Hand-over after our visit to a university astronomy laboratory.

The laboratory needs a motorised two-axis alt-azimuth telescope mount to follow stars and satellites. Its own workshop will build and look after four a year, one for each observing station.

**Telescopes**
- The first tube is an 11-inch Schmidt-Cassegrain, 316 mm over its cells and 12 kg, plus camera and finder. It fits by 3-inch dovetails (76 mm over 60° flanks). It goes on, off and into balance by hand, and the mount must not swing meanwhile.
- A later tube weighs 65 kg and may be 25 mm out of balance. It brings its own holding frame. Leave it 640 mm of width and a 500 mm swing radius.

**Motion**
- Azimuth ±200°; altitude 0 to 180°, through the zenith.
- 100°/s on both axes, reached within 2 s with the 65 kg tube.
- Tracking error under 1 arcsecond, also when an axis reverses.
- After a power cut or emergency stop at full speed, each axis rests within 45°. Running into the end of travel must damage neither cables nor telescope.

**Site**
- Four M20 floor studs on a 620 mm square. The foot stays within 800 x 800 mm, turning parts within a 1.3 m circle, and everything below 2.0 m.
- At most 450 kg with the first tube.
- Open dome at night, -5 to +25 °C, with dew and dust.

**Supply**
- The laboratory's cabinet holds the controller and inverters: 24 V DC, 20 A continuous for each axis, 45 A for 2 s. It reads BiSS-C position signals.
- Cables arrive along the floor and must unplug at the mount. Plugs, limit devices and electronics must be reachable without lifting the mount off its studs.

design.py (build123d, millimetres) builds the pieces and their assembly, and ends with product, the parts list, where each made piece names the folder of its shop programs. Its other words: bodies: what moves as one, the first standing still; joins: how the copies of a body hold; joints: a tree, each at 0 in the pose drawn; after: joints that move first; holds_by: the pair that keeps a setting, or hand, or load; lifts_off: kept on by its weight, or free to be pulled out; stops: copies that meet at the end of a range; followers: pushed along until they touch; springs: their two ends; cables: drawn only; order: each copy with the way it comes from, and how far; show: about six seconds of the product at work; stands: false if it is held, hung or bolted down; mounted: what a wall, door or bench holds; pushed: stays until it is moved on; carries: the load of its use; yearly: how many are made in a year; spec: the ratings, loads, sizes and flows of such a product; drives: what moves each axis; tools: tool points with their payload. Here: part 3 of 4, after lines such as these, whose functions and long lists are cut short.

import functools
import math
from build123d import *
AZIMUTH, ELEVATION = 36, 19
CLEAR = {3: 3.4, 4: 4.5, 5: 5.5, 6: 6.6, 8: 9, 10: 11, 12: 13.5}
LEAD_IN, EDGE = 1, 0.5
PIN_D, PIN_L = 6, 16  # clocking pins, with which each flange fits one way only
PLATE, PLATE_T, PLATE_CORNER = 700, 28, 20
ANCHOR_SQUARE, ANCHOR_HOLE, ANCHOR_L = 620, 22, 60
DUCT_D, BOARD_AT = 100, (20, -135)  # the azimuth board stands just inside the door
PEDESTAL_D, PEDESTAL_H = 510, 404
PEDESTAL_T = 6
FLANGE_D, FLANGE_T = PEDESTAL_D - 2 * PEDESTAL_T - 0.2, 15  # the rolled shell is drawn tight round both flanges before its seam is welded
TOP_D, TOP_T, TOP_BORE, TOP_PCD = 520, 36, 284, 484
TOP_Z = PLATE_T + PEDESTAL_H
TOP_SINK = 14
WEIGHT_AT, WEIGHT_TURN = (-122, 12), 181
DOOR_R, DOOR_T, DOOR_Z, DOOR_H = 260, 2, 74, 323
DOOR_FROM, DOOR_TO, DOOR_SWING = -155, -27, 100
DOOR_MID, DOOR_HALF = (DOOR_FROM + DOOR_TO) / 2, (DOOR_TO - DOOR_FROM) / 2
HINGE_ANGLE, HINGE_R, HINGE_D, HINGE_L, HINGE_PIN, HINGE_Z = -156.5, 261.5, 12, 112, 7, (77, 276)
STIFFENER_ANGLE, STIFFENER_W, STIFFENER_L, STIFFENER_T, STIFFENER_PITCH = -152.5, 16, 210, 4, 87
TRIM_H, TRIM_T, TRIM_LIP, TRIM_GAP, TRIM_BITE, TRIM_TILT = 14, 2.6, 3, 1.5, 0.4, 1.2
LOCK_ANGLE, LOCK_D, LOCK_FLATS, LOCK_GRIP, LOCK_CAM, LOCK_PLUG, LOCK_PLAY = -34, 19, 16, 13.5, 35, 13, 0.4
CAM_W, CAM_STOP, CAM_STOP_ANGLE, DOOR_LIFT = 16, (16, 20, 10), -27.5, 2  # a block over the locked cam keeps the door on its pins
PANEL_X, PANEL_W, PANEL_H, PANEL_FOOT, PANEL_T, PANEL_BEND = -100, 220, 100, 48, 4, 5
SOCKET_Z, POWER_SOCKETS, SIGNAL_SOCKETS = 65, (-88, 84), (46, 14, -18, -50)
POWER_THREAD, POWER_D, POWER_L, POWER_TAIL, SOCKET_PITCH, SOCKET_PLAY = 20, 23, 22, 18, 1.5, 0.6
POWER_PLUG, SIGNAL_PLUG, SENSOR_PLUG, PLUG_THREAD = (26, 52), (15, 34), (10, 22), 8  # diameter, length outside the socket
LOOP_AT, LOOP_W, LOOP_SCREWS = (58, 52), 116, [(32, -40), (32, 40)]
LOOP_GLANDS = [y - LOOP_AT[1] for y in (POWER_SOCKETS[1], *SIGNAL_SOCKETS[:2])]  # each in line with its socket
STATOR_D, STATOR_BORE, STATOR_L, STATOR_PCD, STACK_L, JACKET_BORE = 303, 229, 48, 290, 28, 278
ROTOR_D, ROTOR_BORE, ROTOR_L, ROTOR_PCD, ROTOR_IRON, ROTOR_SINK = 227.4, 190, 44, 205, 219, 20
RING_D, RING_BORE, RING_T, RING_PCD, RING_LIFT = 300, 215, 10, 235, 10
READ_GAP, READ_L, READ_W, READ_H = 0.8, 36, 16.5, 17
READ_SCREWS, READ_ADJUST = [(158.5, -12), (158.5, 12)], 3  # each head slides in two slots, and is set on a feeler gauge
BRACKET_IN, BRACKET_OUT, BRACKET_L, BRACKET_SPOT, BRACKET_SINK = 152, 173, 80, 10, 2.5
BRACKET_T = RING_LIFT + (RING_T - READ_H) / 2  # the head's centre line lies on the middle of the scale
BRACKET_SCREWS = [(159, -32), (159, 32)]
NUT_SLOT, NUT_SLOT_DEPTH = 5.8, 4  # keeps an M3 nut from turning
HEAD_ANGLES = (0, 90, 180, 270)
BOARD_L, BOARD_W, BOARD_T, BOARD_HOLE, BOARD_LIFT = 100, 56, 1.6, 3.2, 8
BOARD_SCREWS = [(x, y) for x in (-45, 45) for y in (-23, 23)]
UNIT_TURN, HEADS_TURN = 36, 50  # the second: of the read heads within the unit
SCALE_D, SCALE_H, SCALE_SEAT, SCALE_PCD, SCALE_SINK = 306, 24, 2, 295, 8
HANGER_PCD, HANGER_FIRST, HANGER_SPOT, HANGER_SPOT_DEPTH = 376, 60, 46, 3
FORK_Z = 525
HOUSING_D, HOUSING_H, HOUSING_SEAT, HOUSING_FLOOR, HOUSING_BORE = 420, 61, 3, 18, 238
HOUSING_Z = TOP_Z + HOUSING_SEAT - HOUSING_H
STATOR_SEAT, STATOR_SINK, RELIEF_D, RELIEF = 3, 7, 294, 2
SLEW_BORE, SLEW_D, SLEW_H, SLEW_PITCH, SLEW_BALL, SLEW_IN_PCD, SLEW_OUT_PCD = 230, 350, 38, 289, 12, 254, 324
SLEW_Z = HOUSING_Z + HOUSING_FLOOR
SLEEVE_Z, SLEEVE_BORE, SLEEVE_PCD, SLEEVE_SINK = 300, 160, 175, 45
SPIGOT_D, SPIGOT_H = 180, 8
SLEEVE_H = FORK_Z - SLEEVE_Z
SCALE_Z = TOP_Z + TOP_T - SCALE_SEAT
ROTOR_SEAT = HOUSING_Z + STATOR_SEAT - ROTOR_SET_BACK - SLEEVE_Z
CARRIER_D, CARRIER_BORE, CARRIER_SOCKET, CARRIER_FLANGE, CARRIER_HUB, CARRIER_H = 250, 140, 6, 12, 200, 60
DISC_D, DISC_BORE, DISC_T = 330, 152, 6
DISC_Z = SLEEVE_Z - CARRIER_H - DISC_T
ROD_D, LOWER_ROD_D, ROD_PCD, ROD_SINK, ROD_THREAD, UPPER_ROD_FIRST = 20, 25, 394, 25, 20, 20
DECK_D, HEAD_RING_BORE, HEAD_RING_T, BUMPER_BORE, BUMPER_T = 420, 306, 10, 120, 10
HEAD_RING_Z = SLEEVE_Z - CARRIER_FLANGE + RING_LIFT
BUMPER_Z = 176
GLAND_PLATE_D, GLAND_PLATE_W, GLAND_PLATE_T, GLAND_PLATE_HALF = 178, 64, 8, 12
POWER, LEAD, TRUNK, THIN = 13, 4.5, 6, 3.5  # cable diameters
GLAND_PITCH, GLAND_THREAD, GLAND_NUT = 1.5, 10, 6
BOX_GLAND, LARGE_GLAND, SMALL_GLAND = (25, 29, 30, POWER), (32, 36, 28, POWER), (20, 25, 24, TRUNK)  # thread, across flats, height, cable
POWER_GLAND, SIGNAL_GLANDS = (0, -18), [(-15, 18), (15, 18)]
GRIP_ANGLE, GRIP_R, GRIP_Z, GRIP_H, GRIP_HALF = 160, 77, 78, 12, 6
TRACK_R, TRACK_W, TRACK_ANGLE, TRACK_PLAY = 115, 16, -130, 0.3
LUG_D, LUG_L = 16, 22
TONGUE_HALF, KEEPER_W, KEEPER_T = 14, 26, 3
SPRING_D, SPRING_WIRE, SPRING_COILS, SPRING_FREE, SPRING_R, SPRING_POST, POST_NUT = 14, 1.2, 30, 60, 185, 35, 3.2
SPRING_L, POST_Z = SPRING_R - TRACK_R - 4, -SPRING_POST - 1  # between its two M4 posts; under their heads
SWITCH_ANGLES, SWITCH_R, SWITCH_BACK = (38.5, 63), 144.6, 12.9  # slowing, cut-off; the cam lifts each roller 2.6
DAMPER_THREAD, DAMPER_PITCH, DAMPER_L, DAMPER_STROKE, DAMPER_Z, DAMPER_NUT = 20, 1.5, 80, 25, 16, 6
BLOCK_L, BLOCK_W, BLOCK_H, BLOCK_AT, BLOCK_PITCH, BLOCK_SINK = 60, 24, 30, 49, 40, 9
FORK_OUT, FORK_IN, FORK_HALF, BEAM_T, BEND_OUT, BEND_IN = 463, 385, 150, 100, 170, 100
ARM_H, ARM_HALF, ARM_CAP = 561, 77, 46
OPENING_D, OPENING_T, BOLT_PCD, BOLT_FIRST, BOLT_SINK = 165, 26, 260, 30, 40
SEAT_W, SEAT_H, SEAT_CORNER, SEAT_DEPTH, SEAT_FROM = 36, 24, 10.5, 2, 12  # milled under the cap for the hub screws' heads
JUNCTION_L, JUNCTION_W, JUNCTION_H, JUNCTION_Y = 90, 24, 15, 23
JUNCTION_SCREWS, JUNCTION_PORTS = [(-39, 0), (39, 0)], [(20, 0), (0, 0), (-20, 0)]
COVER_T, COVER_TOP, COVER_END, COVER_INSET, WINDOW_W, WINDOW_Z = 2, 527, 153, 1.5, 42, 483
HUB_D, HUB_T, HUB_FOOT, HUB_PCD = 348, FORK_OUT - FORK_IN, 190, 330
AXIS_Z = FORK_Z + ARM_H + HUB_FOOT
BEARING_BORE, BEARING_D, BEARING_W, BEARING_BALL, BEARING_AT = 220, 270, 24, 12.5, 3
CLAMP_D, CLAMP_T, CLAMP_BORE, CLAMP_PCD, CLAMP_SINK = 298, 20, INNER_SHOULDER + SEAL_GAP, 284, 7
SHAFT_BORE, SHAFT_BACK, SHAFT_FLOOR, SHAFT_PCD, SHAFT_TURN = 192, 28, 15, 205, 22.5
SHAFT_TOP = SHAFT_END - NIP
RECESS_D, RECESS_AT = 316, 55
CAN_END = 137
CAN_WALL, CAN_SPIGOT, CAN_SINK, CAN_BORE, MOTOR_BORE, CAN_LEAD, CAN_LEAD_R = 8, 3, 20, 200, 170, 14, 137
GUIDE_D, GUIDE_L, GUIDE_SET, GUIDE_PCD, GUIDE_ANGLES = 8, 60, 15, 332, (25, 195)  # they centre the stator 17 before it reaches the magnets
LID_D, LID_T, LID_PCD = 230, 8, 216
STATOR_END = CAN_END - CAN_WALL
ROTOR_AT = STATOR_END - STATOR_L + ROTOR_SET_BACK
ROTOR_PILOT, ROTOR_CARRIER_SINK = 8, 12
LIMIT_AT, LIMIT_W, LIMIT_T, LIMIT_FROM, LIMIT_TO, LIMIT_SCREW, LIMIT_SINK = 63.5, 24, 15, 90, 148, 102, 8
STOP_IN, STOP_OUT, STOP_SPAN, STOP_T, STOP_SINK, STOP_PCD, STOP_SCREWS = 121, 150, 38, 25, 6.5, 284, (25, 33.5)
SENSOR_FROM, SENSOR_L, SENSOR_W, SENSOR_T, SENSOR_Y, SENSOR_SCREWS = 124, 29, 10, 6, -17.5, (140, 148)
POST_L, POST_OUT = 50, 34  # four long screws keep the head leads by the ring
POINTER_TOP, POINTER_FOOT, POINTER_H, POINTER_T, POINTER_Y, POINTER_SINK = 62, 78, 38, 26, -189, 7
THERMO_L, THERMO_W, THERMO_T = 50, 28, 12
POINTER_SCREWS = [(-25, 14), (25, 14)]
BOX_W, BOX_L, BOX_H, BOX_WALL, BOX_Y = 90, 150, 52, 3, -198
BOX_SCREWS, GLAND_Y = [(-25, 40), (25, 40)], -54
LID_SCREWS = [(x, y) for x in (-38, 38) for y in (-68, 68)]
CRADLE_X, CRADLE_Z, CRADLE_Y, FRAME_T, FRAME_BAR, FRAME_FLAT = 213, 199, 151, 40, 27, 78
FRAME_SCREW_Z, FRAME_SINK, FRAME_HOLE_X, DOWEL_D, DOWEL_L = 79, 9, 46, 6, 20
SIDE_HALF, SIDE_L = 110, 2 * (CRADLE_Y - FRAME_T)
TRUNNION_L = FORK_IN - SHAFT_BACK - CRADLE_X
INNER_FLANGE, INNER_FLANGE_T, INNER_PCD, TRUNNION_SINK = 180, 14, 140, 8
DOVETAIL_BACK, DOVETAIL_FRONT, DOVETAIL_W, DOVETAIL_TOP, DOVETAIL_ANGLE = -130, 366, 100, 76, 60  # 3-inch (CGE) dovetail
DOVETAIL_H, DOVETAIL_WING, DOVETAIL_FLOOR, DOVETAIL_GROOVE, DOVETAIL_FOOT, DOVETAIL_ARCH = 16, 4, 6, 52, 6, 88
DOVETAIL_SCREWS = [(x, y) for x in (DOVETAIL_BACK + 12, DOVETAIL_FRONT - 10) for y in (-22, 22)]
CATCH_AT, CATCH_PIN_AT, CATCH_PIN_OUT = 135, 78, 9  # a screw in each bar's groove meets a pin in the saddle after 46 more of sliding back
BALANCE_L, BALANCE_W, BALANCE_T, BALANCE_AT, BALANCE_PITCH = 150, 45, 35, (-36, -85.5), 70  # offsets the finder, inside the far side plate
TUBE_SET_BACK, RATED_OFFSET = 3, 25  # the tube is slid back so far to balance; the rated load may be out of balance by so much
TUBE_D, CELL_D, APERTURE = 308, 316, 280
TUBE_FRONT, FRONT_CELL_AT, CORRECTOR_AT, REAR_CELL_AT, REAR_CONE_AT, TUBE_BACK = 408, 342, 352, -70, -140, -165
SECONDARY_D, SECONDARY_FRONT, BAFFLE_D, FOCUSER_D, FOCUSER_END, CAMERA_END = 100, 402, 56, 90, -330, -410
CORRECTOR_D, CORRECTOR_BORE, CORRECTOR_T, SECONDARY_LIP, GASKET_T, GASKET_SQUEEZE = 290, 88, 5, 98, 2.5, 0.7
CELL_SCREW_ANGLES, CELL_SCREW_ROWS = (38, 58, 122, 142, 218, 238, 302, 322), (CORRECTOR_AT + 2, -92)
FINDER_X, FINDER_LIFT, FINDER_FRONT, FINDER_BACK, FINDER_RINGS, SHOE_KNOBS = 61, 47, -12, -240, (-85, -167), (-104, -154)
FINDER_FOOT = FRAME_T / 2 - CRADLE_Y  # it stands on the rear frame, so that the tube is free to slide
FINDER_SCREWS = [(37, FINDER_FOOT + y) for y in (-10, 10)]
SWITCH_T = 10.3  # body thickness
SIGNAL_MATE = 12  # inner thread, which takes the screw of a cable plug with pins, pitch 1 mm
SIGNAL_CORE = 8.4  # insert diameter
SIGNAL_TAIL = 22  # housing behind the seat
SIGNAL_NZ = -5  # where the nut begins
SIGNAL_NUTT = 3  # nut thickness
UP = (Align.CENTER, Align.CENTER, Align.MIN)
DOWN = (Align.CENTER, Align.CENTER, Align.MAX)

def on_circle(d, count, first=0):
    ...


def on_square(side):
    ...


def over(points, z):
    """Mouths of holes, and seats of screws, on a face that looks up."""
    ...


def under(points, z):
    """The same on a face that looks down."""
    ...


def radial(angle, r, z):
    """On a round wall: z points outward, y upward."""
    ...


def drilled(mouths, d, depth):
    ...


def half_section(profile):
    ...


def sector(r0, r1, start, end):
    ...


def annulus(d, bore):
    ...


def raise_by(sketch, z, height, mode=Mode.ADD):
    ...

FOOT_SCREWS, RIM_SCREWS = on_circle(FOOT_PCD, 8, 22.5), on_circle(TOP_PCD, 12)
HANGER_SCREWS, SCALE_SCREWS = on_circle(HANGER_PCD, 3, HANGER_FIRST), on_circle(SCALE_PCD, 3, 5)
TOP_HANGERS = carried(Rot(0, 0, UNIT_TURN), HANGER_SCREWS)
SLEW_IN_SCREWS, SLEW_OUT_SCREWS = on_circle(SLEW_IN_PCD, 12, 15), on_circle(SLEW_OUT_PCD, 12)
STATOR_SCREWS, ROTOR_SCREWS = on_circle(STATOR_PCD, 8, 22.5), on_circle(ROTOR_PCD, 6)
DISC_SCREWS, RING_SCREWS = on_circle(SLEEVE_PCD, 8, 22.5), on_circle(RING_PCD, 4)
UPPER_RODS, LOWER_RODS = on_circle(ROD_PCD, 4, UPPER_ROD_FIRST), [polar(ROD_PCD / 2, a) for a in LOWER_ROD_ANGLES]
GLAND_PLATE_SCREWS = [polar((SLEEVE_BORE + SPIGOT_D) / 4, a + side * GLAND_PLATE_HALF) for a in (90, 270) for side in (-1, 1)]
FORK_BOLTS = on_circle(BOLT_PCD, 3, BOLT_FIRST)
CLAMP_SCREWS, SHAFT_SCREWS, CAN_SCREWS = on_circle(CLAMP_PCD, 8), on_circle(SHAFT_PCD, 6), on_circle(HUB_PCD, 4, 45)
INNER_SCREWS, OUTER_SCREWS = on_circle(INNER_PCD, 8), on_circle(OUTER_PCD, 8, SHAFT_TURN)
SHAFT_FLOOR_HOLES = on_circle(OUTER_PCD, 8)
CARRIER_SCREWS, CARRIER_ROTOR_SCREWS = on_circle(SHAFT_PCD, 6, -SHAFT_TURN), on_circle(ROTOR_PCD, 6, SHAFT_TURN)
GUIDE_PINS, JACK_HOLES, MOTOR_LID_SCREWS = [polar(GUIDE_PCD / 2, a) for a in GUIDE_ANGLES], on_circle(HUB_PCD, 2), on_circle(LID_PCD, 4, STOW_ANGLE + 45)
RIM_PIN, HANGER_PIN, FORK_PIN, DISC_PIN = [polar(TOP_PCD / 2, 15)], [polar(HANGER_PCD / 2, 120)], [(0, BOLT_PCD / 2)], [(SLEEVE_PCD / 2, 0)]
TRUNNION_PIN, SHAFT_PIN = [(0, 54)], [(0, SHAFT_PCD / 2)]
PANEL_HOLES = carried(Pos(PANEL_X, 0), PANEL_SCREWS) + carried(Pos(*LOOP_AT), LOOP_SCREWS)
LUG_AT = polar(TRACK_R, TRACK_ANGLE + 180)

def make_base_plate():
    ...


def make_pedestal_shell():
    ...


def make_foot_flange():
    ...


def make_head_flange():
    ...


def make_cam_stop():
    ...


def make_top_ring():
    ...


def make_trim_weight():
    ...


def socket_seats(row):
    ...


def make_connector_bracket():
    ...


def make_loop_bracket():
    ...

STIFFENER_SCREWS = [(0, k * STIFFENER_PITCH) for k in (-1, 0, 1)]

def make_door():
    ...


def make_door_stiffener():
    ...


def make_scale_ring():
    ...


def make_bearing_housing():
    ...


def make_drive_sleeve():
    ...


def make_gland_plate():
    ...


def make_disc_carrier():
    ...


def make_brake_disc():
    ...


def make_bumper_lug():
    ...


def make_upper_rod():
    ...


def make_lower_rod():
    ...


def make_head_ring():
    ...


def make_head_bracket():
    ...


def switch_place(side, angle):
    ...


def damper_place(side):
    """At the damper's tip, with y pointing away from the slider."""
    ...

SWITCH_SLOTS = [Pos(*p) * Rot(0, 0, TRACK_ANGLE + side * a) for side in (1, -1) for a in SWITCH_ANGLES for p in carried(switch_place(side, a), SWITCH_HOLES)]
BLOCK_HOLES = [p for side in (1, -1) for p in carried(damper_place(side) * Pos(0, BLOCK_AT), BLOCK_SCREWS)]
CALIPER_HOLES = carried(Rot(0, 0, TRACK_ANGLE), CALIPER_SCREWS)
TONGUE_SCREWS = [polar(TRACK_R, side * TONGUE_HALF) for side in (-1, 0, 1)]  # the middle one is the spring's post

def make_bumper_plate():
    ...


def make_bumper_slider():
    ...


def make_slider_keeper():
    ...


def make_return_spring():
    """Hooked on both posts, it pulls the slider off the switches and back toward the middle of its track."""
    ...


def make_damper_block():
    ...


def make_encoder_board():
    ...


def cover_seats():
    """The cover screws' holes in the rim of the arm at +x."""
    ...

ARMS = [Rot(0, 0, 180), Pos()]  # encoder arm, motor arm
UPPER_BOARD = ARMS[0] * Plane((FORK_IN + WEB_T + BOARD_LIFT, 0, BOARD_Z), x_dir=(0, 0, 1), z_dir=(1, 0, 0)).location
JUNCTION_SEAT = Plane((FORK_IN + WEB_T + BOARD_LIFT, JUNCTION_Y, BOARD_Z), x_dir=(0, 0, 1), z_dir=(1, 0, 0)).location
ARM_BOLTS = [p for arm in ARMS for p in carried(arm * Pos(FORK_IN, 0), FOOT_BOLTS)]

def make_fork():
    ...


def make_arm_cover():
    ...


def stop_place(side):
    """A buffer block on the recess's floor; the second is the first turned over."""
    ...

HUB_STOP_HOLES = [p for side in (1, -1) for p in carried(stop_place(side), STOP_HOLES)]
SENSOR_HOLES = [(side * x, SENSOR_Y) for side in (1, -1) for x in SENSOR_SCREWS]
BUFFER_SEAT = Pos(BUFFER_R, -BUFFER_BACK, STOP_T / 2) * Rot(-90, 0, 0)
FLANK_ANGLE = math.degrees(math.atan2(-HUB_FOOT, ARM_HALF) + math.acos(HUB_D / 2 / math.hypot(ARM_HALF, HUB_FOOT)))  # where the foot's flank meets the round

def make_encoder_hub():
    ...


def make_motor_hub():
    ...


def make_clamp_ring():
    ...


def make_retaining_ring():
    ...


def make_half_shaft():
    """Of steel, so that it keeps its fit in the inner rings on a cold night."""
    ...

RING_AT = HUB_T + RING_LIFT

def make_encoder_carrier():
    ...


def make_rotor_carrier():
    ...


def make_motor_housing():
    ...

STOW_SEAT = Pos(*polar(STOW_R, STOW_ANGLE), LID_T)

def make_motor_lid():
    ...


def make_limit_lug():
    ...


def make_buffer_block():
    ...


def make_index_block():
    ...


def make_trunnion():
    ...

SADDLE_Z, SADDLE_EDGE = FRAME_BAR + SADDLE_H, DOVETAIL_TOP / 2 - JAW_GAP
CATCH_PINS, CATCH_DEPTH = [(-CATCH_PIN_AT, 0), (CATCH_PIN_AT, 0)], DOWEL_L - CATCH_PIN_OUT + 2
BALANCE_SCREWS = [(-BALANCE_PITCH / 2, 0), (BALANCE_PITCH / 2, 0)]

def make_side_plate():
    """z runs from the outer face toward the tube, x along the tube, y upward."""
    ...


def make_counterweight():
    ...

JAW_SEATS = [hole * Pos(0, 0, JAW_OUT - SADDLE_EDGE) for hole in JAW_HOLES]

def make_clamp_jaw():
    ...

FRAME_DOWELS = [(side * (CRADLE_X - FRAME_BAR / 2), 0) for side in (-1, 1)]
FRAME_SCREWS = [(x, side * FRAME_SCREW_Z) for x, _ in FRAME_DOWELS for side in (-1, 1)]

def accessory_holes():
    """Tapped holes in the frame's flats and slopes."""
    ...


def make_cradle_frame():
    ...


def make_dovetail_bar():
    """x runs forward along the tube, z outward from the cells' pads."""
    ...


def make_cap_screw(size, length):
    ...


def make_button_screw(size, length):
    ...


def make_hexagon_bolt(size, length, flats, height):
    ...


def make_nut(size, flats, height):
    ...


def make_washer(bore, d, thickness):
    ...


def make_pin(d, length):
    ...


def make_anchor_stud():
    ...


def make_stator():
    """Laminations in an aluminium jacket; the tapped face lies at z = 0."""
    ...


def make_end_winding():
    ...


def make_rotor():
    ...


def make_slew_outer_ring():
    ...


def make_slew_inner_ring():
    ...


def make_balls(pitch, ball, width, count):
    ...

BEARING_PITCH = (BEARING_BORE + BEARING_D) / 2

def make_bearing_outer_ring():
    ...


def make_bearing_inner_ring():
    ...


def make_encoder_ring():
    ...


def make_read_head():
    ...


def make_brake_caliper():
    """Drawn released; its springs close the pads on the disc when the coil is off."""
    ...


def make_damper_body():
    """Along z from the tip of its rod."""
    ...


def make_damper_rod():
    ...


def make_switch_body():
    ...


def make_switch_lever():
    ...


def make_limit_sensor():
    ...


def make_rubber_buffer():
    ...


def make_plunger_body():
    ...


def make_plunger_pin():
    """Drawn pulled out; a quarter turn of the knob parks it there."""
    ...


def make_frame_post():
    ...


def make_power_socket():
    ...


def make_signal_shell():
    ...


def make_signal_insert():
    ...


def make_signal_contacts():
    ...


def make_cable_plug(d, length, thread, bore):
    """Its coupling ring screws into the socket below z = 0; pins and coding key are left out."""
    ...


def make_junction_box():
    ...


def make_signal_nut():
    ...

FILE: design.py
def make_terminal_box():
    with BuildPart() as box:
        with BuildSketch():
            RectangleRounded(BOX_W, BOX_L, 4)
        extrude(amount=BOX_H)
        with BuildSketch(Plane.XY.offset(BOX_WALL)):
            Rectangle(BOX_W - 2 * BOX_WALL, BOX_L - 2 * BOX_WALL)
            with Locations(*LID_SCREWS):
                Circle(6, mode=Mode.SUBTRACT)
        extrude(amount=BOX_H, mode=Mode.SUBTRACT)
        drilled(over(LID_SCREWS, BOX_H), 4, 12)
        drilled(over(BOX_SCREWS, BOX_WALL), CLEAR[4], BOX_WALL)
        drilled([Pos(0, -CAN_LEAD_R - BOX_Y, BOX_WALL)], CAN_LEAD, BOX_WALL)
        drilled([Pos(0, GLAND_Y, BOX_WALL)], BOX_GLAND[0] + 0.2, BOX_WALL)
    return box.part


def make_box_lid():
    with BuildPart() as lid:
        with BuildSketch():
            RectangleRounded(BOX_W, BOX_L, 4)
        extrude(amount=BOX_WALL)
        drilled(over(LID_SCREWS, BOX_WALL), CLEAR[4], BOX_WALL)
    return lid.part


def make_terminal_block():
    with BuildPart() as block:
        with GridLocations(10, 0, 6, 1):
            Box(9, 36, 40, align=UP)
        Box(59, 30, 34, align=UP)
    return block.part


def make_cable_gland(size, flats, height, cable_d):
    with BuildPart() as gland:  # body, seal and dome nut as one, before the nut is drawn tight on the cable
        with BuildSketch():
            RegularPolygon(flats / 2, 6, major_radius=False)
        extrude(amount=height / 4)
        revolve(half_section([(0, -GLAND_THREAD), (size, -GLAND_THREAD, EDGE), (size, height / 4), (flats - 1, height / 4), (flats - 1, height, size / 6), (0, height)]))
        drilled([Pos(0, 0, height)], cable_d + 0.5, height + GLAND_THREAD)
    return gland.part


def make_cord_grip():
    """Drawn as it sticks to the wall of the fork's opening."""
    with BuildPart() as grip:
        raise_by(sector(2 * GRIP_R - OPENING_D / 2, OPENING_D / 2, -GRIP_HALF, GRIP_HALF), 0, GRIP_H)
        drilled([Pos(GRIP_R, 0, GRIP_H)], LEAD, GRIP_H)
    return grip.part


def make_temperature_sensor():
    with BuildPart() as sensor:
        Box(THERMO_L, THERMO_W, THERMO_T, align=UP)
        fillet(sensor.edges().filter_by(Axis.Z), 2)
    return sensor.part


def make_hinge_pin_half():
    """x points away from the pedestal, y toward the door."""
    with BuildPart() as half:
        revolve(half_section([(0, 0), (HINGE_D, 0, 2), (HINGE_D, HINGE_L / 2), (HINGE_PIN, HINGE_L / 2), (HINGE_PIN, HINGE_L / 2 + 22, EDGE), (0, HINGE_L / 2 + 22)]))
        with Locations((0, 0, 3)):
            Box(HINGE_R - PEDESTAL_D / 2, 5, HINGE_L / 2 - 4, align=(Align.MAX, Align.MAX, Align.MIN))
    return half.part


def make_hinge_cap_half():
    with BuildPart() as half:
        revolve(half_section([(HINGE_PIN + 0.1, HINGE_L / 2), (HINGE_D, HINGE_L / 2), (HINGE_D, HINGE_L, 2),
                              (0, HINGE_L), (0, HINGE_L / 2 + 24), (HINGE_PIN + 0.1, HINGE_L / 2 + 24)]))
        with Locations((DOOR_R - HINGE_R - 0.1, 4, HINGE_L / 2 + 1)):
            Box(4, 7, HINGE_L / 2 - 5, align=(Align.MIN, Align.MIN, Align.MIN))
    return half.part


def trim_section(r):
    with BuildSketch(Plane.XZ) as section:
        with Locations((r, TRIM_LIP)):
            RectangleRounded(DOOR_T + 2 * TRIM_T, TRIM_H, 2, align=(Align.CENTER, Align.MAX))
        with Locations((r, 0)):
            Rectangle(DOOR_T - TRIM_BITE, TRIM_H, align=(Align.CENTER, Align.MAX), mode=Mode.SUBTRACT)
    return section.sketch


def make_curved_edging():
    with BuildPart() as trim:
        revolve(Rot(0, 0, TRIM_GAP - DOOR_HALF) * trim_section(DOOR_R - DOOR_T / 2), revolution_arc=2 * (DOOR_HALF - TRIM_GAP))
    return trim.part


def make_straight_edging():
    with BuildPart() as trim:
        extrude(trim_section(0), DOOR_H / 2 - TRIM_H + TRIM_LIP, both=True)
    return trim.part


def make_lock_barrel():
    with BuildPart() as barrel:
        with BuildSketch():
            Circle(LOCK_D / 2)
            Rectangle(2 * LOCK_D, LOCK_FLATS, mode=Mode.INTERSECT)
        extrude(amount=0.2 - LOCK_GRIP)
        Cone(11.5, 10, 3, align=UP)
        drilled([Pos(0, 0, 3)], LOCK_PLUG + 0.1, 2 * LOCK_GRIP)
    return barrel.part


def make_lock_plug():
    with BuildPart() as plug:
        with Locations((0, 0, -LOCK_GRIP)):
            Cylinder(LOCK_PLUG / 2, LOCK_GRIP + 3, align=UP)
        with BuildSketch(Plane.XY.offset(-LOCK_GRIP)):
            with Locations((LOCK_CAM / 2 - 4, 0)):
                RectangleRounded(LOCK_CAM + 8, CAM_W, 4)
        extrude(amount=-2)
        with Locations((0, 0, 3)):
            Box(2, 7.5, 14, align=DOWN, mode=Mode.SUBTRACT)
    return plug.part


def make_keys():
    """The key in the lock, with its ring and the spare key."""
    with BuildPart() as keys:
        with BuildSketch(Plane.YZ):
            with Locations((0, -11)):
                Rectangle(7.5, 24, align=(Align.CENTER, Align.MIN))
            with Locations((0, 22), (-31, 27)):
                RectangleRounded(22, 22, 7)
            with Locations((-13, 27)):
                add(annulus(24, 21))
            with Locations((-40, 27)):
                Rectangle(30, 7.5, align=(Align.MAX, Align.CENTER))
        extrude(amount=1, both=True)
    return keys.part


# ---- Bought: telescope; z runs forward along its axis, y upward ----

DOVETAILS = [Plane((side * CELL_D / 2, 0, 0), x_dir=(0, 0, 1), z_dir=(side, 0, 0)).location for side in (-1, 1)]
CELL_SCREWS = [[radial(a, CELL_D / 2 - 1, z) for a in CELL_SCREW_ANGLES] for z in CELL_SCREW_ROWS]  # front cell, rear cell
CELL_THREAD, CELL_SEAT, BACK_THREAD, BACK_L, CAMERA_THREAD, CAMERA_NOSE = 9, 8, 83.6, 10, 48, 6


def cell_pads(start, end):
    """Flat seats and tapped holes for the dovetail bars."""
    for bar in DOVETAILS:
        with Locations(bar * Pos((start + end) / 2, 0)):
            Box(end - start, 60, 3, align=DOWN)
        with Locations(*[bar * Pos(x, y) for x, y in DOVETAIL_SCREWS if start < x < end]):
            Cylinder(5, CELL_THREAD + 2, align=DOWN)
            Cylinder(2.5, CELL_THREAD, align=DOWN, mode=Mode.SUBTRACT)


def cell_screw_seats(seats):
    drilled([seat * Pos(0, 0, 2) for seat in seats], 8, 2)
    drilled(seats, 4, 7)


def make_telescope_tube():
    with BuildPart() as tube:
        raise_by(annulus(TUBE_D - 0.2, TUBE_D - 3), REAR_CELL_AT - CELL_SEAT, FRONT_CELL_AT - REAR_CELL_AT + 2 * CELL_SEAT)
    return tube.part


def glass_groove(lip, edge, room):
    """Round the corrector's outer or inner edge."""
    front, back, floor = CORRECTOR_AT + CORRECTOR_T + room, CORRECTOR_AT - room, edge + math.copysign(2 * max(room, 0), edge - lip)
    return [(lip, front), (floor, front), (floor, back), (lip, back)]


def make_front_cell():
    with BuildPart() as cell:
        revolve(half_section([(APERTURE, FRONT_CELL_AT + 2), (TUBE_D - 6, FRONT_CELL_AT + 2), (TUBE_D - 6, FRONT_CELL_AT + CELL_SEAT),
                              (TUBE_D, FRONT_CELL_AT + CELL_SEAT), (TUBE_D, FRONT_CELL_AT), (CELL_D, FRONT_CELL_AT, 3), (CELL_D, TUBE_FRONT, LEAD_IN),
                              (CELL_D - 6, TUBE_FRONT), (CELL_D - 8, CORRECTOR_AT + 22),
                              (APERTURE + 4, CORRECTOR_AT + 22), *glass_groove(APERTURE, CORRECTOR_D, GASKET_T)]))
        cell_pads(FRONT_CELL_AT + CELL_SEAT, DOVETAIL_FRONT)
        cell_screw_seats(CELL_SCREWS[0])
    return cell.part


def make_corrector():
    with BuildPart() as glass:
        raise_by(annulus(CORRECTOR_D, CORRECTOR_BORE), CORRECTOR_AT, CORRECTOR_T)
    return glass.part


def make_gasket(lip, edge):
    with BuildPart() as gasket:
        revolve(half_section(glass_groove(lip, edge, GASKET_T) + glass_groove(lip, edge, -GASKET_SQUEEZE)[::-1]))
    return gasket.part


def make_secondary_holder():
    with BuildPart() as holder:
        revolve(half_section([(0, CORRECTOR_AT - 15), (SECONDARY_D - 20, CORRECTOR_AT - 15), (SECONDARY_D - 16, CORRECTOR_AT - 45), (SECONDARY_LIP, CORRECTOR_AT - 45),
                              *glass_groove(SECONDARY_LIP, CORRECTOR_BORE, GASKET_T)[::-1], (SECONDARY_D + 4, CORRECTOR_AT + CORRECTOR_T + GASKET_T),
                              (SECONDARY_D + 4, CORRECTOR_AT + 18), (SECONDARY_D, CORRECTOR_AT + 18), (SECONDARY_D, SECONDARY_FRONT, 2),
                              (SECONDARY_D - 14, SECONDARY_FRONT),
                              (SECONDARY_D - 14, SECONDARY_FRONT - 6), (32, SECONDARY_FRONT - 6), (30, SECONDARY_FRONT - 1), (0, SECONDARY_FRONT - 1)]))
        drilled(over(on_circle(60, 3, 30), SECONDARY_FRONT - 6), 18, 4)
    return holder.part


def make_rear_cell():
    with BuildPart() as cell:
        revolve(half_section([(TUBE_D - 6, REAR_CELL_AT - CELL_SEAT), (TUBE_D, REAR_CELL_AT - CELL_SEAT),
                              (TUBE_D, REAR_CELL_AT), (CELL_D, REAR_CELL_AT, 3), (CELL_D, REAR_CONE_AT),
                              (CELL_D - 40, TUBE_BACK), (BACK_THREAD, TUBE_BACK), (BACK_THREAD, TUBE_BACK - BACK_L),
                              (BAFFLE_D - 6, TUBE_BACK - BACK_L), (BAFFLE_D - 6, 110), (BAFFLE_D, 110),
                              (BAFFLE_D, REAR_CONE_AT + 43), (BAFFLE_D + 10, REAR_CONE_AT + 43), (BAFFLE_D + 10, REAR_CONE_AT + 37), (BAFFLE_D, REAR_CONE_AT + 37),
                              (BAFFLE_D, REAR_CONE_AT), (BAFFLE_D + 30, REAR_CONE_AT),
                              (BAFFLE_D + 30, TUBE_BACK + 8), (CELL_D - 46, TUBE_BACK + 8), (TUBE_D - 6, REAR_CONE_AT + 3)]))
        cell_pads(DOVETAIL_BACK, DOVETAIL_BACK + 24)
        cell_screw_seats(CELL_SCREWS[1])
        with Locations((0, -104, TUBE_BACK)):
            Cylinder(13, 36, align=DOWN)  # focus knob
    return cell.part


def make_primary_mirror():
    with BuildPart() as mirror:
        revolve(half_section([(BAFFLE_D, REAR_CONE_AT), (110, REAR_CONE_AT), (APERTURE + 4, REAR_CONE_AT + 32), (APERTURE + 4, REAR_CONE_AT + 46),
                              (170, REAR_CONE_AT + 40), (BAFFLE_D + 14, REAR_CONE_AT + 37),
                              (BAFFLE_D, REAR_CONE_AT + 37)]))
    return mirror.part


def make_focuser():
    with BuildPart() as focuser:  # behind the tube with its camera
        revolve(half_section([(CAMERA_THREAD, TUBE_BACK - BACK_L - 2), (BACK_THREAD, TUBE_BACK - BACK_L - 2), (BACK_THREAD, TUBE_BACK), (FOCUSER_D + 10, TUBE_BACK),
                              (FOCUSER_D + 10, TUBE_BACK - 22, 2), (FOCUSER_D, TUBE_BACK - 22), (FOCUSER_D, FOCUSER_END, 2), (CAMERA_THREAD, FOCUSER_END)]))
    return focuser.part


def make_camera():
    with BuildPart() as camera:
        revolve(half_section([(40, FOCUSER_END + CAMERA_NOSE), (CAMERA_THREAD, FOCUSER_END + CAMERA_NOSE), (CAMERA_THREAD, FOCUSER_END),
                              (FOCUSER_D - 4, FOCUSER_END, 2), (FOCUSER_D - 4, CAMERA_END, 4), (0, CAMERA_END), (0, FOCUSER_END - 15), (40, FOCUSER_END - 15)]))
    return camera.part


def make_finder():
    """Along z, as the tube."""
    with BuildPart() as finder:
        revolve(half_section([(0, FINDER_FRONT - 16), (54, FINDER_FRONT - 16), (54, FINDER_FRONT), (60, FINDER_FRONT, LEAD_IN),
                              (60, FINDER_FRONT - 58, 2), (52, FINDER_FRONT - 58), (52, FINDER_BACK + 58, 8),
                              (28, FINDER_BACK + 58), (28, FINDER_BACK, 2), (0, FINDER_BACK)]))
    return finder.part


def make_finder_lens():
    with BuildPart() as lens:
        with Locations((0, 0, FINDER_FRONT - 16)):
            Cylinder(27, 5, align=UP)
    return lens.part


def make_finder_bracket():
    """On its seat: z outward, y forward."""
    front, rear = FINDER_RINGS
    with BuildPart() as bracket:
        with Locations((-17, FINDER_FOOT)):
            Box(62, 32, 5, align=(Align.MIN, Align.CENTER, Align.MIN))
        with Locations((0, (front + rear) / 2 + 4, 4)):
            Box(34, front - rear + 26, 12, align=UP)
        with BuildSketch(*[Plane.XZ.offset(-y) for y in FINDER_RINGS]):  # each ring runs down into the shoe
            with Locations((0, FINDER_LIFT)):
                Circle(38)
            Polygon((-17, 4), (17, 4), (34, FINDER_LIFT - 16), (-34, FINDER_LIFT - 16), align=None)
            with Locations((0, FINDER_LIFT)):
                Circle(26, mode=Mode.SUBTRACT)
        extrude(amount=7, both=True)
        drilled(over(FINDER_SCREWS, 5), CLEAR[4], 5)
    return bracket.part


def make_finder_knob():
    with BuildPart() as knob:
        revolve(half_section([(0, 0), (4, 0), (4, 10), (10, 10), (10, 21, LEAD_IN), (0, 21)]))
    return knob.part


# ---- Where things stand ----

UNIT = Rot(0, 0, UNIT_TURN)
TURNED = Rot(0, 0, AZIMUTH)
FORK = TURNED * Pos(0, 0, FORK_Z)
GLAND_PLATE = FORK * Pos(0, 0, SPIGOT_H)
GRIP = FORK * Rot(0, 0, GRIP_ANGLE) * Pos(0, 0, GRIP_Z)
AXIS = TURNED * Pos(0, 0, AXIS_Z)
TILTED = AXIS * Rot(-ELEVATION, 0, 0)
OUTBOARD = Plane((FORK_IN, 0, 0), x_dir=(0, 1, 0), z_dir=(1, 0, 0)).location
HUBS = [AXIS * arm * OUTBOARD for arm in ARMS]
ENCODER_HUB, MOTOR_HUB = HUBS
SPINDLES = [TILTED * arm * OUTBOARD for arm in ARMS]
SHAFTS = [spindle * Rot(0, 0, -SHAFT_TURN) for spindle in SPINDLES]
ROTOR_CARRIER = SPINDLES[1] * Rot(0, 0, 180)
TRUNNIONS = [spindle * Pos(0, 0, CRADLE_X - FORK_IN) for spindle in SPINDLES]

SIDES = [trunnion * Rot(0, 180, 0) for trunnion in TRUNNIONS]
CRADLE = TILTED * Rot(90, 0, 0)
TUBE = CRADLE * Pos(0, 0, -TUBE_SET_BACK)
FRAMES = [CRADLE * Rot(0, turn, 0) * Pos(0, 0, SIDE_L / 2) for turn in (0, 180)]
BARS = [TUBE * pad for pad in DOVETAILS]
COUNTERWEIGHT = SIDES[1] * Pos(*BALANCE_AT, FRAME_BAR)
FRAME_POST = FRAMES[0] * accessory_holes()[4]
FINDER = CRADLE * Pos(FINDER_X, CRADLE_Z) * Rot(90, 180, 0)
FINDER_AXIS = CRADLE * Pos(FINDER_X, CRADLE_Z + FINDER_LIFT)
HOUSING = UNIT * Pos(0, 0, HOUSING_Z)
SLEEVE = TURNED * Pos(0, 0, SLEEVE_Z)
DISC_CARRIER = SLEEVE * Rot(180, 0, 0)
DISC = TURNED * Pos(0, 0, DISC_Z)
HEAD_RING = UNIT * Pos(0, 0, HEAD_RING_Z)
BUMPER = UNIT * Pos(0, 0, BUMPER_Z)
SLIDER = BUMPER * Rot(0, 0, TRACK_ANGLE)
KEEPER = SLIDER * Pos(0, 0, -BUMPER_T - TRACK_PLAY - KEEPER_T)
SPRING = SLIDER * Pos(TRACK_R + 2, 0, POST_Z + SPRING_D / 2 + EDGE) * Rot(0, 90, 0)
SWITCHES = [BUMPER * switch_place(side, angle) for side in (1, -1) for angle in SWITCH_ANGLES]
DAMPERS = [BUMPER * damper_place(side) * Pos(0, 0, DAMPER_Z) * Rot(-90, 0, 0) for side in (1, -1)]
STATORS = [HOUSING * Pos(0, 0, STATOR_SEAT), MOTOR_HUB * Pos(0, 0, STATOR_END)]
ROTORS = [SLEEVE * Pos(0, 0, ROTOR_SEAT) * Rot(180, 0, 0), ROTOR_CARRIER * Pos(0, 0, ROTOR_AT) * Rot(0, 0, SHAFT_TURN)]
RINGS = [DISC_CARRIER * Pos(0, 0, CARRIER_FLANGE), SHAFTS[0] * Pos(0, 0, RING_AT)]
HEADS = [face * Rot(0, 0, a) for face in (HEAD_RING * Rot(0, 0, HEADS_TURN) * Rot(180, 0, 0), ENCODER_HUB * Pos(0, 0, HUB_T)) for a in HEAD_ANGLES]
BOARDS = [Pos(*BOARD_AT, PLATE_T + BOARD_LIFT), FORK * UPPER_BOARD]
BEARINGS = [hub * Pos(0, 0, BEARING_AT + k * BEARING_W) for hub in HUBS for k in (0, 1)]
STOPS = [MOTOR_HUB * stop_place(side) for side in (1, -1)]
SENSORS = [MOTOR_HUB * Pos(0, SENSOR_Y, RECESS_AT) * Rot(0, 0, turn) for turn in (0, 180)]
POINTER = MOTOR_HUB * Pos(0, POINTER_Y) * Rot(0, 180, 0)
BOX = MOTOR_HUB * Pos(0, BOX_Y, CAN_END)
LID = MOTOR_HUB * Pos(0, 0, CAN_END)
STOW = LID * STOW_SEAT
JUNCTION = FORK * JUNCTION_SEAT
PANEL = Pos(PANEL_X, 0, PLATE_T)
SOCKETS = [PANEL * seat for seat in socket_seats(POWER_SOCKETS + SIGNAL_SOCKETS)]
PLUGS = [socket * Pos(0, 0, -POWER_TAIL if k < 2 else -SIGNAL_TAIL) * Rot(180, 0, 0) for k, socket in enumerate(SOCKETS)]
LOOP = Pos(*LOOP_AT, PLATE_T)
LOOP_SEATS = [LOOP * seat for seat in socket_seats(LOOP_GLANDS)]
LOWER_GLANDS = [seat * Pos(0, 0, -PANEL_T) * Rot(180, 0, 0) for seat in LOOP_SEATS]
DOOR = Rot(0, 0, DOOR_MID) * Pos(0, 0, DOOR_Z)
HINGES = [Rot(0, 0, HINGE_ANGLE) * Pos(HINGE_R, 0, z) for z in HINGE_Z]
LOCK = radial(LOCK_ANGLE, DOOR_R, DOOR_Z + DOOR_H / 2)
LOCK_STOP = radial(CAM_STOP_ANGLE, math.sqrt((PEDESTAL_D / 2 - PEDESTAL_T) ** 2 - (CAM_STOP[0] / 2) ** 2) - CAM_STOP[2],
                   DOOR_Z + (DOOR_H + CAM_W + CAM_STOP[1]) / 2 + DOOR_LIFT)
STIFFENER = radial(STIFFENER_ANGLE, DOOR_R, DOOR_Z + DOOR_H / 2)
THERMOMETER = ENCODER_HUB * radial(180 - FLANK_ANGLE, HUB_D / 2, HUB_T - THERMO_W / 2) * Pos(THERMO_L / 2, 0)
# Each clocking pin: the piece that it is pressed into, and its mouth there
CLOCKING = [("Top ring-1", under(RIM_PIN, TOP_Z)[0]), ("Bearing housing-1", HOUSING * over(HANGER_PIN, HOUSING_H)[0]),
            ("Drive sleeve-1", SLEEVE * over(FORK_PIN, SLEEVE_H)[0]), ("Drive sleeve-1", SLEEVE * under(DISC_PIN, 0)[0]),
            ("Disc carrier-1", DISC_CARRIER * over(DISC_PIN, CARRIER_H)[0]),
            *[(f"{piece}-{k + 1}", place * mouth[0]) for piece, places, mouth in (("Side plate", SIDES, under(TRUNNION_PIN, 0)),
                                                                                  ("Trunnion", TRUNNIONS, over(TRUNNION_PIN, TRUNNION_L)),
                                                                                  ("Half shaft", SHAFTS, over(SHAFT_PIN, SHAFT_TOP))) for k, place in enumerate(places)]]


def each(places, seats):
    return [place * seat for place in places for seat in seats]


def put(piece, places):
    return [place * piece for place in places]


def caps(size, length, places, seats):
    return put(make_cap_screw(size, length), each(places, seats))


if __name__ == "__main__":
    floor = [Pos()]
    assembly = Compound(children=[
        Pos() * make_base_plate(),  # Base plate-1
        *put(make_anchor_stud(), over(on_square(ANCHOR_SQUARE), ANCHOR_L)),  # Anchor stud
        *put(make_washer(22, 60, 4), over(on_square(ANCHOR_SQUARE), PLATE_T)),  # Anchor washer
        *put(make_nut(20, 30, 18), over(on_square(ANCHOR_SQUARE), PLATE_T + 4)),  # Anchor nut
        Pos(0, 0, PLATE_T) * make_pedestal_shell(),  # Pedestal shell-1
        Pos(0, 0, PLATE_T) * make_foot_flange(),  # Foot flange-1
        Pos(0, 0, TOP_Z - FLANGE_T) * make_head_flange(),  # Head flange-1
        LOCK_STOP * make_cam_stop(),  # Cam stop-1
        *caps(12, 35, floor, over(FOOT_SCREWS, PLATE_T + FLANGE_T)),  # Foot screw
        Pos(*WEIGHT_AT, PLATE_T) * Rot(0, 0, WEIGHT_TURN) * make_trim_weight(),  # Trim weight-1
        PANEL * make_connector_bracket(),  # Connector bracket-1
        LOOP * make_loop_bracket(),  # Loop bracket-1
        *caps(6, 16, floor, over(PANEL_HOLES, PLATE_T + PANEL_T)),  # Panel screw
        *put(make_power_socket(), SOCKETS[:2]),  # Power socket
        *put(make_nut(POWER_THREAD, 24, 3), each(SOCKETS[:2], under([(0, 0)], -PANEL_T))),  # Power socket nut
        *put(make_signal_shell(), SOCKETS[2:]),  # Signal socket
        *put(make_signal_insert(), SOCKETS[2:]),  # Signal insert
        *put(make_signal_contacts(), SOCKETS[2:]),  # Signal contacts
        *put(make_signal_nut(), each(SOCKETS[2:], [Pos(0, 0, -PANEL_T - SIGNAL_NZ - SIGNAL_NUTT)])),  # Signal socket nut
        *put(make_cable_plug(*POWER_PLUG, POWER_THREAD - 4, 12), PLUGS[:2]),  # Power plug
        *put(make_cable_plug(*SIGNAL_PLUG, SIGNAL_MATE, SIGNAL_CORE + 0.2), PLUGS[2:]),  # Signal plug
        DOOR * make_door(),  # Door-1
        STIFFENER * Pos(0, 0, -DOOR_T - STIFFENER_T - 0.12) * make_door_stiffener(),  # Door stiffener-1
        *put(make_button_screw(4, 6), each([STIFFENER], over(STIFFENER_SCREWS, 0))),  # Door screw
        *put(make_hinge_pin_half(), HINGES),  # Hinge pin half
        *put(make_hinge_cap_half(), HINGES),  # Hinge cap half
        *put(make_curved_edging(), [DOOR * Pos(0, 0, DOOR_H), DOOR * Rot(180, 0, 0)]),  # Curved edging
        Rot(0, 0, DOOR_TO) * Pos(DOOR_R - DOOR_T / 2, 0, DOOR_Z + DOOR_H / 2) * Rot(-90, 0, 0) * Rot(0, TRIM_TILT, 0) * make_straight_edging(),  # Straight edging-1
        LOCK * make_lock_barrel(),  # Lock barrel-1
        LOCK * Pos(0, 0, -DOOR_T - 3.25) * make_nut(LOCK_D, 22, 3),  # Lock nut-1
        LOCK * make_lock_plug(),  # Lock plug-1
        LOCK * make_keys(),  # Keys-1

        Pos(0, 0, TOP_Z) * make_top_ring(),  # Top ring-1
        *caps(6, 35, floor, over(RIM_SCREWS, TOP_Z + TOP_T - TOP_SINK)),  # Rim screw
        *put(make_washer(13, 37, HANGER_SPOT_DEPTH), over(TOP_HANGERS, TOP_Z + TOP_T - HANGER_SPOT_DEPTH)),  # Hanger washer
        *caps(12, 60, floor, over(TOP_HANGERS, TOP_Z + TOP_T)),  # Hanger screw
        *put(make_pin(PIN_D, PIN_L), [mouth * Pos(0, 0, -PIN_L / 2) for _, mouth in CLOCKING]),  # Clocking pin
        Pos(0, 0, SCALE_Z) * make_scale_ring(),  # Scale ring-1
        *caps(4, 25, floor, over(SCALE_SCREWS, SCALE_Z + SCALE_H - SCALE_SINK)),  # Scale screw
        HOUSING * make_bearing_housing(),  # Bearing housing-1
        UNIT * Pos(0, 0, SLEW_Z) * make_slew_outer_ring(),  # Azimuth bearing outer ring-1
        UNIT * Pos(0, 0, SLEW_Z) * make_balls(SLEW_PITCH, SLEW_BALL, SLEW_H, 36),  # Azimuth bearing balls-1
        TURNED * Pos(0, 0, SLEW_Z) * make_slew_inner_ring(),  # Azimuth bearing inner ring-1
        *caps(8, 35, [HOUSING], under(SLEW_OUT_SCREWS, 0)),  # Outer ring screw
        SLEEVE * make_drive_sleeve(),  # Drive sleeve-1
        *caps(8, 70, [SLEEVE], over(SLEW_IN_SCREWS, SLEEVE_H - SLEEVE_SINK)),  # Inner ring screw
        GLAND_PLATE * make_gland_plate(),  # Gland plate-1
        *caps(3, 14, [GLAND_PLATE], over(GLAND_PLATE_SCREWS, GLAND_PLATE_T)),  # Gland plate screw
        *put(make_cable_gland(*LARGE_GLAND), [GLAND_PLATE * Pos(*POWER_GLAND, GLAND_PLATE_T), LOWER_GLANDS[0]]),  # Power gland
        LOOP_SEATS[0] * make_nut(LARGE_GLAND[0], 36, GLAND_NUT),  # Power gland nut-1
        *put(make_cable_gland(*SMALL_GLAND), each([GLAND_PLATE], over(SIGNAL_GLANDS, GLAND_PLATE_T)) + LOWER_GLANDS[1:]),  # Signal gland
        *put(make_nut(SMALL_GLAND[0], 24, GLAND_NUT), LOOP_SEATS[1:]),  # Signal gland nut
        *put(make_stator(), STATORS),  # Stator
        *put(make_end_winding(), each(STATORS, [Pos(0, 0, (STACK_L - STATOR_L) / 2), *under([(0, 0)], -(STACK_L + STATOR_L) / 2)])),  # End winding
        *caps(5, 20, STATORS, over(STATOR_SCREWS, CAN_WALL)),  # Stator screw
        *put(make_rotor(), ROTORS),  # Rotor
        *caps(5, 35, ROTORS, over(ROTOR_SCREWS, ROTOR_L - ROTOR_SINK)),  # Rotor screw
        *put(make_upper_rod(), each([HEAD_RING], over(UPPER_RODS, HEAD_RING_T))),  # Upper rod
        *put(make_lower_rod(), each([BUMPER], over(LOWER_RODS, 0))),  # Lower rod
        *caps(8, 50, [HOUSING], over(UPPER_RODS + LOWER_RODS, HOUSING_H - ROD_SINK)),  # Housing rod screw
        *caps(8, 25, [HEAD_RING], under(UPPER_RODS, 0)),  # Rod screw
        *caps(8, 25, [BUMPER], under(LOWER_RODS + CALIPER_HOLES, -BUMPER_T)),  # Bumper screw
        HEAD_RING * make_head_ring(),  # Head ring-1
        *put(make_head_bracket(), HEADS),  # Head bracket
        *put(make_button_screw(5, 12), each(HEADS, over(BRACKET_SCREWS, BRACKET_T - BRACKET_SINK))),  # Bracket screw
        *put(make_read_head(), each(HEADS, [Pos(0, 0, BRACKET_T)])),  # Read head
        *caps(3, 22, HEADS, over(READ_SCREWS, BRACKET_T + READ_H)),  # Head screw
        *put(make_nut(3, 5.5, 2.4), each(HEADS, under(READ_SCREWS, NUT_SLOT_DEPTH))),  # Head nut
        *put(make_encoder_ring(), RINGS),  # Encoder ring
        *put(make_washer(5.3, 10, 1), each(RINGS, over(RING_SCREWS, RING_T))),  # Ring washer
        *caps(5, 20, RINGS, over(RING_SCREWS, RING_T + 1)),  # Ring screw
        DISC_CARRIER * make_disc_carrier(),  # Disc carrier-1
        DISC * make_brake_disc(),  # Brake disc-1
        *caps(6, 80, [DISC], under(DISC_SCREWS, 0)),  # Disc screw
        DISC * Pos(*LUG_AT, -LUG_L) * make_bumper_lug(),  # Bumper lug-1
        *caps(8, 25, [DISC], over([LUG_AT], DISC_T)),  # Lug screw
        BUMPER * Pos(0, 0, -BUMPER_T) * make_bumper_plate(),  # Bumper plate-1
        SLIDER * make_brake_caliper(),  # Brake caliper-1
        SLIDER * make_bumper_slider(),  # Bumper slider-1
        KEEPER * make_slider_keeper(),  # Slider keeper-1
        *caps(4, 16, [KEEPER], under(TONGUE_SCREWS[::2], 0)),  # Keeper screw
        *caps(4, SPRING_POST, [SLIDER], under([(TRACK_R, 0), (SPRING_R, 0)], POST_Z)),  # Spring post
        *put(make_nut(4, 7, POST_NUT), [KEEPER * Pos(TRACK_R, 0, -POST_NUT), SLIDER * Pos(SPRING_R, 0, -BUMPER_T - POST_NUT)]),  # Post nut
        SPRING * make_return_spring(),  # Return spring-1
        *put(make_damper_block(), [BUMPER * damper_place(side) * Pos(0, BLOCK_AT) for side in (1, -1)]),  # Damper block
        *caps(8, 30, [BUMPER], over(BLOCK_HOLES, BLOCK_H - BLOCK_SINK)),  # Block screw
        *put(make_damper_body(), DAMPERS),  # Damper body
        *put(make_damper_rod(), DAMPERS),  # Damper rod
        *put(make_nut(DAMPER_THREAD, 24, DAMPER_NUT), each(DAMPERS, [Pos(0, 0, BLOCK_AT + BLOCK_W / 2)])),  # Damper nut
        *put(make_switch_body(), SWITCHES),  # Limit switch
        *put(make_switch_lever(), SWITCHES),  # Switch lever
        *caps(3, 25, each([BUMPER], SWITCH_SLOTS), [Pos(0, 0, SWITCH_T)]),  # Switch screw
        *put(make_washer(3.2, 7, 0.5), each(each([BUMPER], SWITCH_SLOTS), under([(0, 0)], -BUMPER_T))),  # Switch washer
        *put(make_nut(3, 5.5, 2.4), each(each([BUMPER], SWITCH_SLOTS), under([(0, 0)], -BUMPER_T - 0.5))),  # Switch nut
        *put(make_encoder_board(), BOARDS),  # Encoder board
        *put(make_washer(3.2, 6, BOARD_LIFT), each(BOARDS[:1], over(BOARD_SCREWS, -BOARD_LIFT))),  # Board spacer
        *caps(3, 16, BOARDS[:1], over(BOARD_SCREWS, BOARD_T)),  # Spacer screw
        *caps(3, 8, BOARDS[1:], over(BOARD_SCREWS, BOARD_T)),  # Board screw

        FORK * make_fork(),  # Fork-1
        *put(make_washer(13, 37, 3), each([FORK], over(FORK_BOLTS[:2], BEAM_T))),  # Fork washer
        *put(make_hexagon_bolt(12, 130, 18, 7.5), each([FORK], over(FORK_BOLTS[:2], BEAM_T + 3))),  # Fork bolt
        *caps(12, 80, [FORK], over(FORK_BOLTS[2:], BEAM_T - BOLT_SINK)),  # Fork screw
        GRIP * make_cord_grip(),  # Cord grip-1
        JUNCTION * make_junction_box(),  # Junction box-1
        *caps(3, 20, [JUNCTION], over(JUNCTION_SCREWS, JUNCTION_H)),  # Junction screw
        *put(make_cable_plug(*SENSOR_PLUG, 8, 5), each([JUNCTION], over(JUNCTION_PORTS, JUNCTION_H))),  # Sensor plug
        *put(make_arm_cover(), each([FORK], ARMS)),  # Arm cover
        *caps(5, 12, each([FORK], ARMS), [seat * Pos(0, 0, COVER_T) for seat in cover_seats()]),  # Cover screw
        ENCODER_HUB * make_encoder_hub(),  # Encoder hub-1
        MOTOR_HUB * make_motor_hub(),  # Motor hub-1
        *caps(8, 70, [FORK], under(ARM_BOLTS, ARM_H - ARM_CAP + SEAT_DEPTH)),  # Hub screw
        *put(make_bearing_outer_ring(), BEARINGS),  # Altitude bearing outer ring
        *put(make_balls(BEARING_PITCH, BEARING_BALL, BEARING_W, 30), BEARINGS),  # Altitude bearing balls
        *put(make_bearing_inner_ring(), BEARINGS),  # Altitude bearing inner ring
        ENCODER_HUB * make_clamp_ring(),  # Clamp ring-1
        MOTOR_HUB * make_retaining_ring(),  # Retaining ring-1
        *caps(6, 25, HUBS, under(CLAMP_SCREWS, CLAMP_SINK - CLAMP_T)),  # Clamp screw
        *put(make_half_shaft(), SHAFTS),  # Half shaft
        SHAFTS[0] * make_encoder_carrier(),  # Encoder carrier-1
        *caps(5, 65, SHAFTS[:1], over(SHAFT_SCREWS, RING_AT + RING_T)),  # Encoder carrier screw
        *caps(6, POST_L, [ENCODER_HUB], over(CAN_SCREWS, HUB_T + POST_OUT)),  # Lead post
        THERMOMETER * make_temperature_sensor(),  # Temperature sensor-1
        ROTOR_CARRIER * make_rotor_carrier(),  # Rotor carrier-1
        *caps(5, 35, [ROTOR_CARRIER], over(CARRIER_SCREWS, ROTOR_AT - ROTOR_CARRIER_SINK)),  # Rotor carrier screw
        ROTOR_CARRIER * Pos(0, 0, LIMIT_AT) * make_limit_lug(),  # Limit lug-1
        *caps(6, 16, [ROTOR_CARRIER], [Pos(LIMIT_SCREW, 0, LIMIT_AT + LIMIT_T - LIMIT_SINK)]),  # Limit lug screw
        *put(make_buffer_block(), STOPS),  # Buffer block
        *put(make_rubber_buffer(), each(STOPS, [BUFFER_SEAT])),  # Rubber buffer
        *caps(6, 30, [MOTOR_HUB], over(HUB_STOP_HOLES, RECESS_AT + STOP_T - STOP_SINK)),  # Buffer screw
        *put(make_limit_sensor(), SENSORS),  # Limit sensor
        *caps(3, 10, [MOTOR_HUB], over(SENSOR_HOLES, RECESS_AT + SENSOR_T - 3)),  # Sensor screw
        *put(make_pin(GUIDE_D, GUIDE_L), each([MOTOR_HUB], over(GUIDE_PINS, HUB_T - GUIDE_SET))),  # Guide pin
        MOTOR_HUB * make_motor_housing(),  # Motor housing-1
        *caps(6, 55, [MOTOR_HUB], over(CAN_SCREWS, CAN_END - CAN_SINK)),  # Housing screw
        LID * make_motor_lid(),  # Motor lid-1
        *caps(5, 16, [LID], over(MOTOR_LID_SCREWS, LID_T)),  # Motor lid screw
        STOW * make_plunger_body(),  # Stow plunger-1
        STOW * make_plunger_pin(),  # Stow pin-1
        POINTER * make_index_block(),  # Index block-1
        *caps(6, 30, [POINTER], over(POINTER_SCREWS, POINTER_T - POINTER_SINK)),  # Index screw
        BOX * make_terminal_box(),  # Terminal box-1
        BOX * Pos(0, 3, BOX_WALL) * make_terminal_block(),  # Terminal block-1
        BOX * Pos(0, GLAND_Y) * Rot(180, 0, 0) * make_cable_gland(*BOX_GLAND),  # Cable gland-1
        BOX * Pos(0, GLAND_Y, BOX_WALL) * make_nut(BOX_GLAND[0], 30, GLAND_NUT),  # Gland nut-1
        *caps(4, 12, [BOX], over(BOX_SCREWS, BOX_WALL)),  # Box screw
        BOX * Pos(0, 0, BOX_H) * make_box_lid(),  # Box lid-1
        *caps(4, 12, [BOX], over(LID_SCREWS, BOX_H + BOX_WALL)),  # Lid screw

        *put(make_trunnion(), TRUNNIONS),  # Trunnion
        *caps(8, 30, SHAFTS, over(SHAFT_FLOOR_HOLES, SHAFT_FLOOR - SHAFT_BACK)),  # Shaft screw
        *caps(8, 20, TRUNNIONS, over(INNER_SCREWS, INNER_FLANGE_T - TRUNNION_SINK)),  # Trunnion screw
        *put(make_side_plate(), SIDES),  # Side plate
        *put(make_clamp_jaw(), SIDES),  # Clamp jaw
        *caps(6, 35, SIDES, JAW_SEATS),  # Jaw screw
        *put(make_pin(DOWEL_D, DOWEL_L), each(FRAMES, over(FRAME_DOWELS, -DOWEL_L / 2))),  # Dowel
        *put(make_pin(DOWEL_D, DOWEL_L), [side * Pos(*pin, SADDLE_Z + CATCH_PIN_OUT - DOWEL_L) for side, pin in zip(SIDES, CATCH_PINS)]),  # Catch pin
        COUNTERWEIGHT * make_counterweight(),  # Counterweight-1
        *caps(8, 50, [COUNTERWEIGHT], over(BALANCE_SCREWS, BALANCE_T)),  # Counterweight screw
        *put(make_cradle_frame(), FRAMES),  # Cradle frame
        *caps(8, 50, FRAMES, over(FRAME_SCREWS, FRAME_T - FRAME_SINK)),  # Frame screw
        FRAME_POST * make_frame_post(),  # Frame post-1
        *put(make_dovetail_bar(), BARS),  # Dovetail bar
        *put(make_button_screw(5, 14), each(BARS, over(DOVETAIL_SCREWS, DOVETAIL_FLOOR))),  # Dovetail screw
        *caps(6, 8, BARS, [Pos(CATCH_AT, 0, DOVETAIL_FLOOR)]),  # Catch screw
        TUBE * make_telescope_tube(),  # Telescope tube-1
        TUBE * make_front_cell(),  # Front cell-1
        TUBE * make_corrector(),  # Corrector-1
        TUBE * make_gasket(APERTURE, CORRECTOR_D),  # Corrector gasket-1
        TUBE * make_gasket(SECONDARY_LIP, CORRECTOR_BORE),  # Secondary gasket-1
        TUBE * make_secondary_holder(),  # Secondary holder-1
        TUBE * make_rear_cell(),  # Rear cell-1
        *put(make_button_screw(4, 6), each([TUBE], CELL_SCREWS[0] + CELL_SCREWS[1])),  # Cell screw
        TUBE * make_primary_mirror(),  # Primary mirror-1
        TUBE * make_focuser(),  # Focuser-1
        TUBE * make_camera(),  # Camera-1
        FINDER * make_finder_bracket(),  # Finder bracket-1
        FINDER_AXIS * make_finder(),  # Finder-1
        FINDER_AXIS * make_finder_lens(),  # Finder lens-1

        *put(make_finder_knob(), [FINDER_AXIS * radial(a, 38, FINDER_RINGS[1]) for a in (90, 180)] + [FINDER * Pos(17, y, 10) * Rot(0, 90, 0) for y in SHOE_KNOBS]),  # Finder knob
        *caps(4, 12, [FINDER], over(FINDER_SCREWS, 5)),  # Finder screw
    ])


def n(piece, first=1, last=None):
    """Names of a run of copies."""
    return [f"{piece}-{k}" for k in range(first, (last or first) + 1)]


def made(material, finish):
    return {"material": material, "finish": finish}


def bought(name, finish, material, grams, **more):
    return {"bought": name, "finish": finish, "material": material, "grams": grams, **more}


def cap(size, length, finish="blackened steel"):
    return {"bought": f"ISO4762 M{size}x{length}", "finish": finish}


def spot(place, *point):
    return list((place * Pos(*point)).position)


def way(place, *direction):
    return list((place * Pos(*direction)).position - place.position)
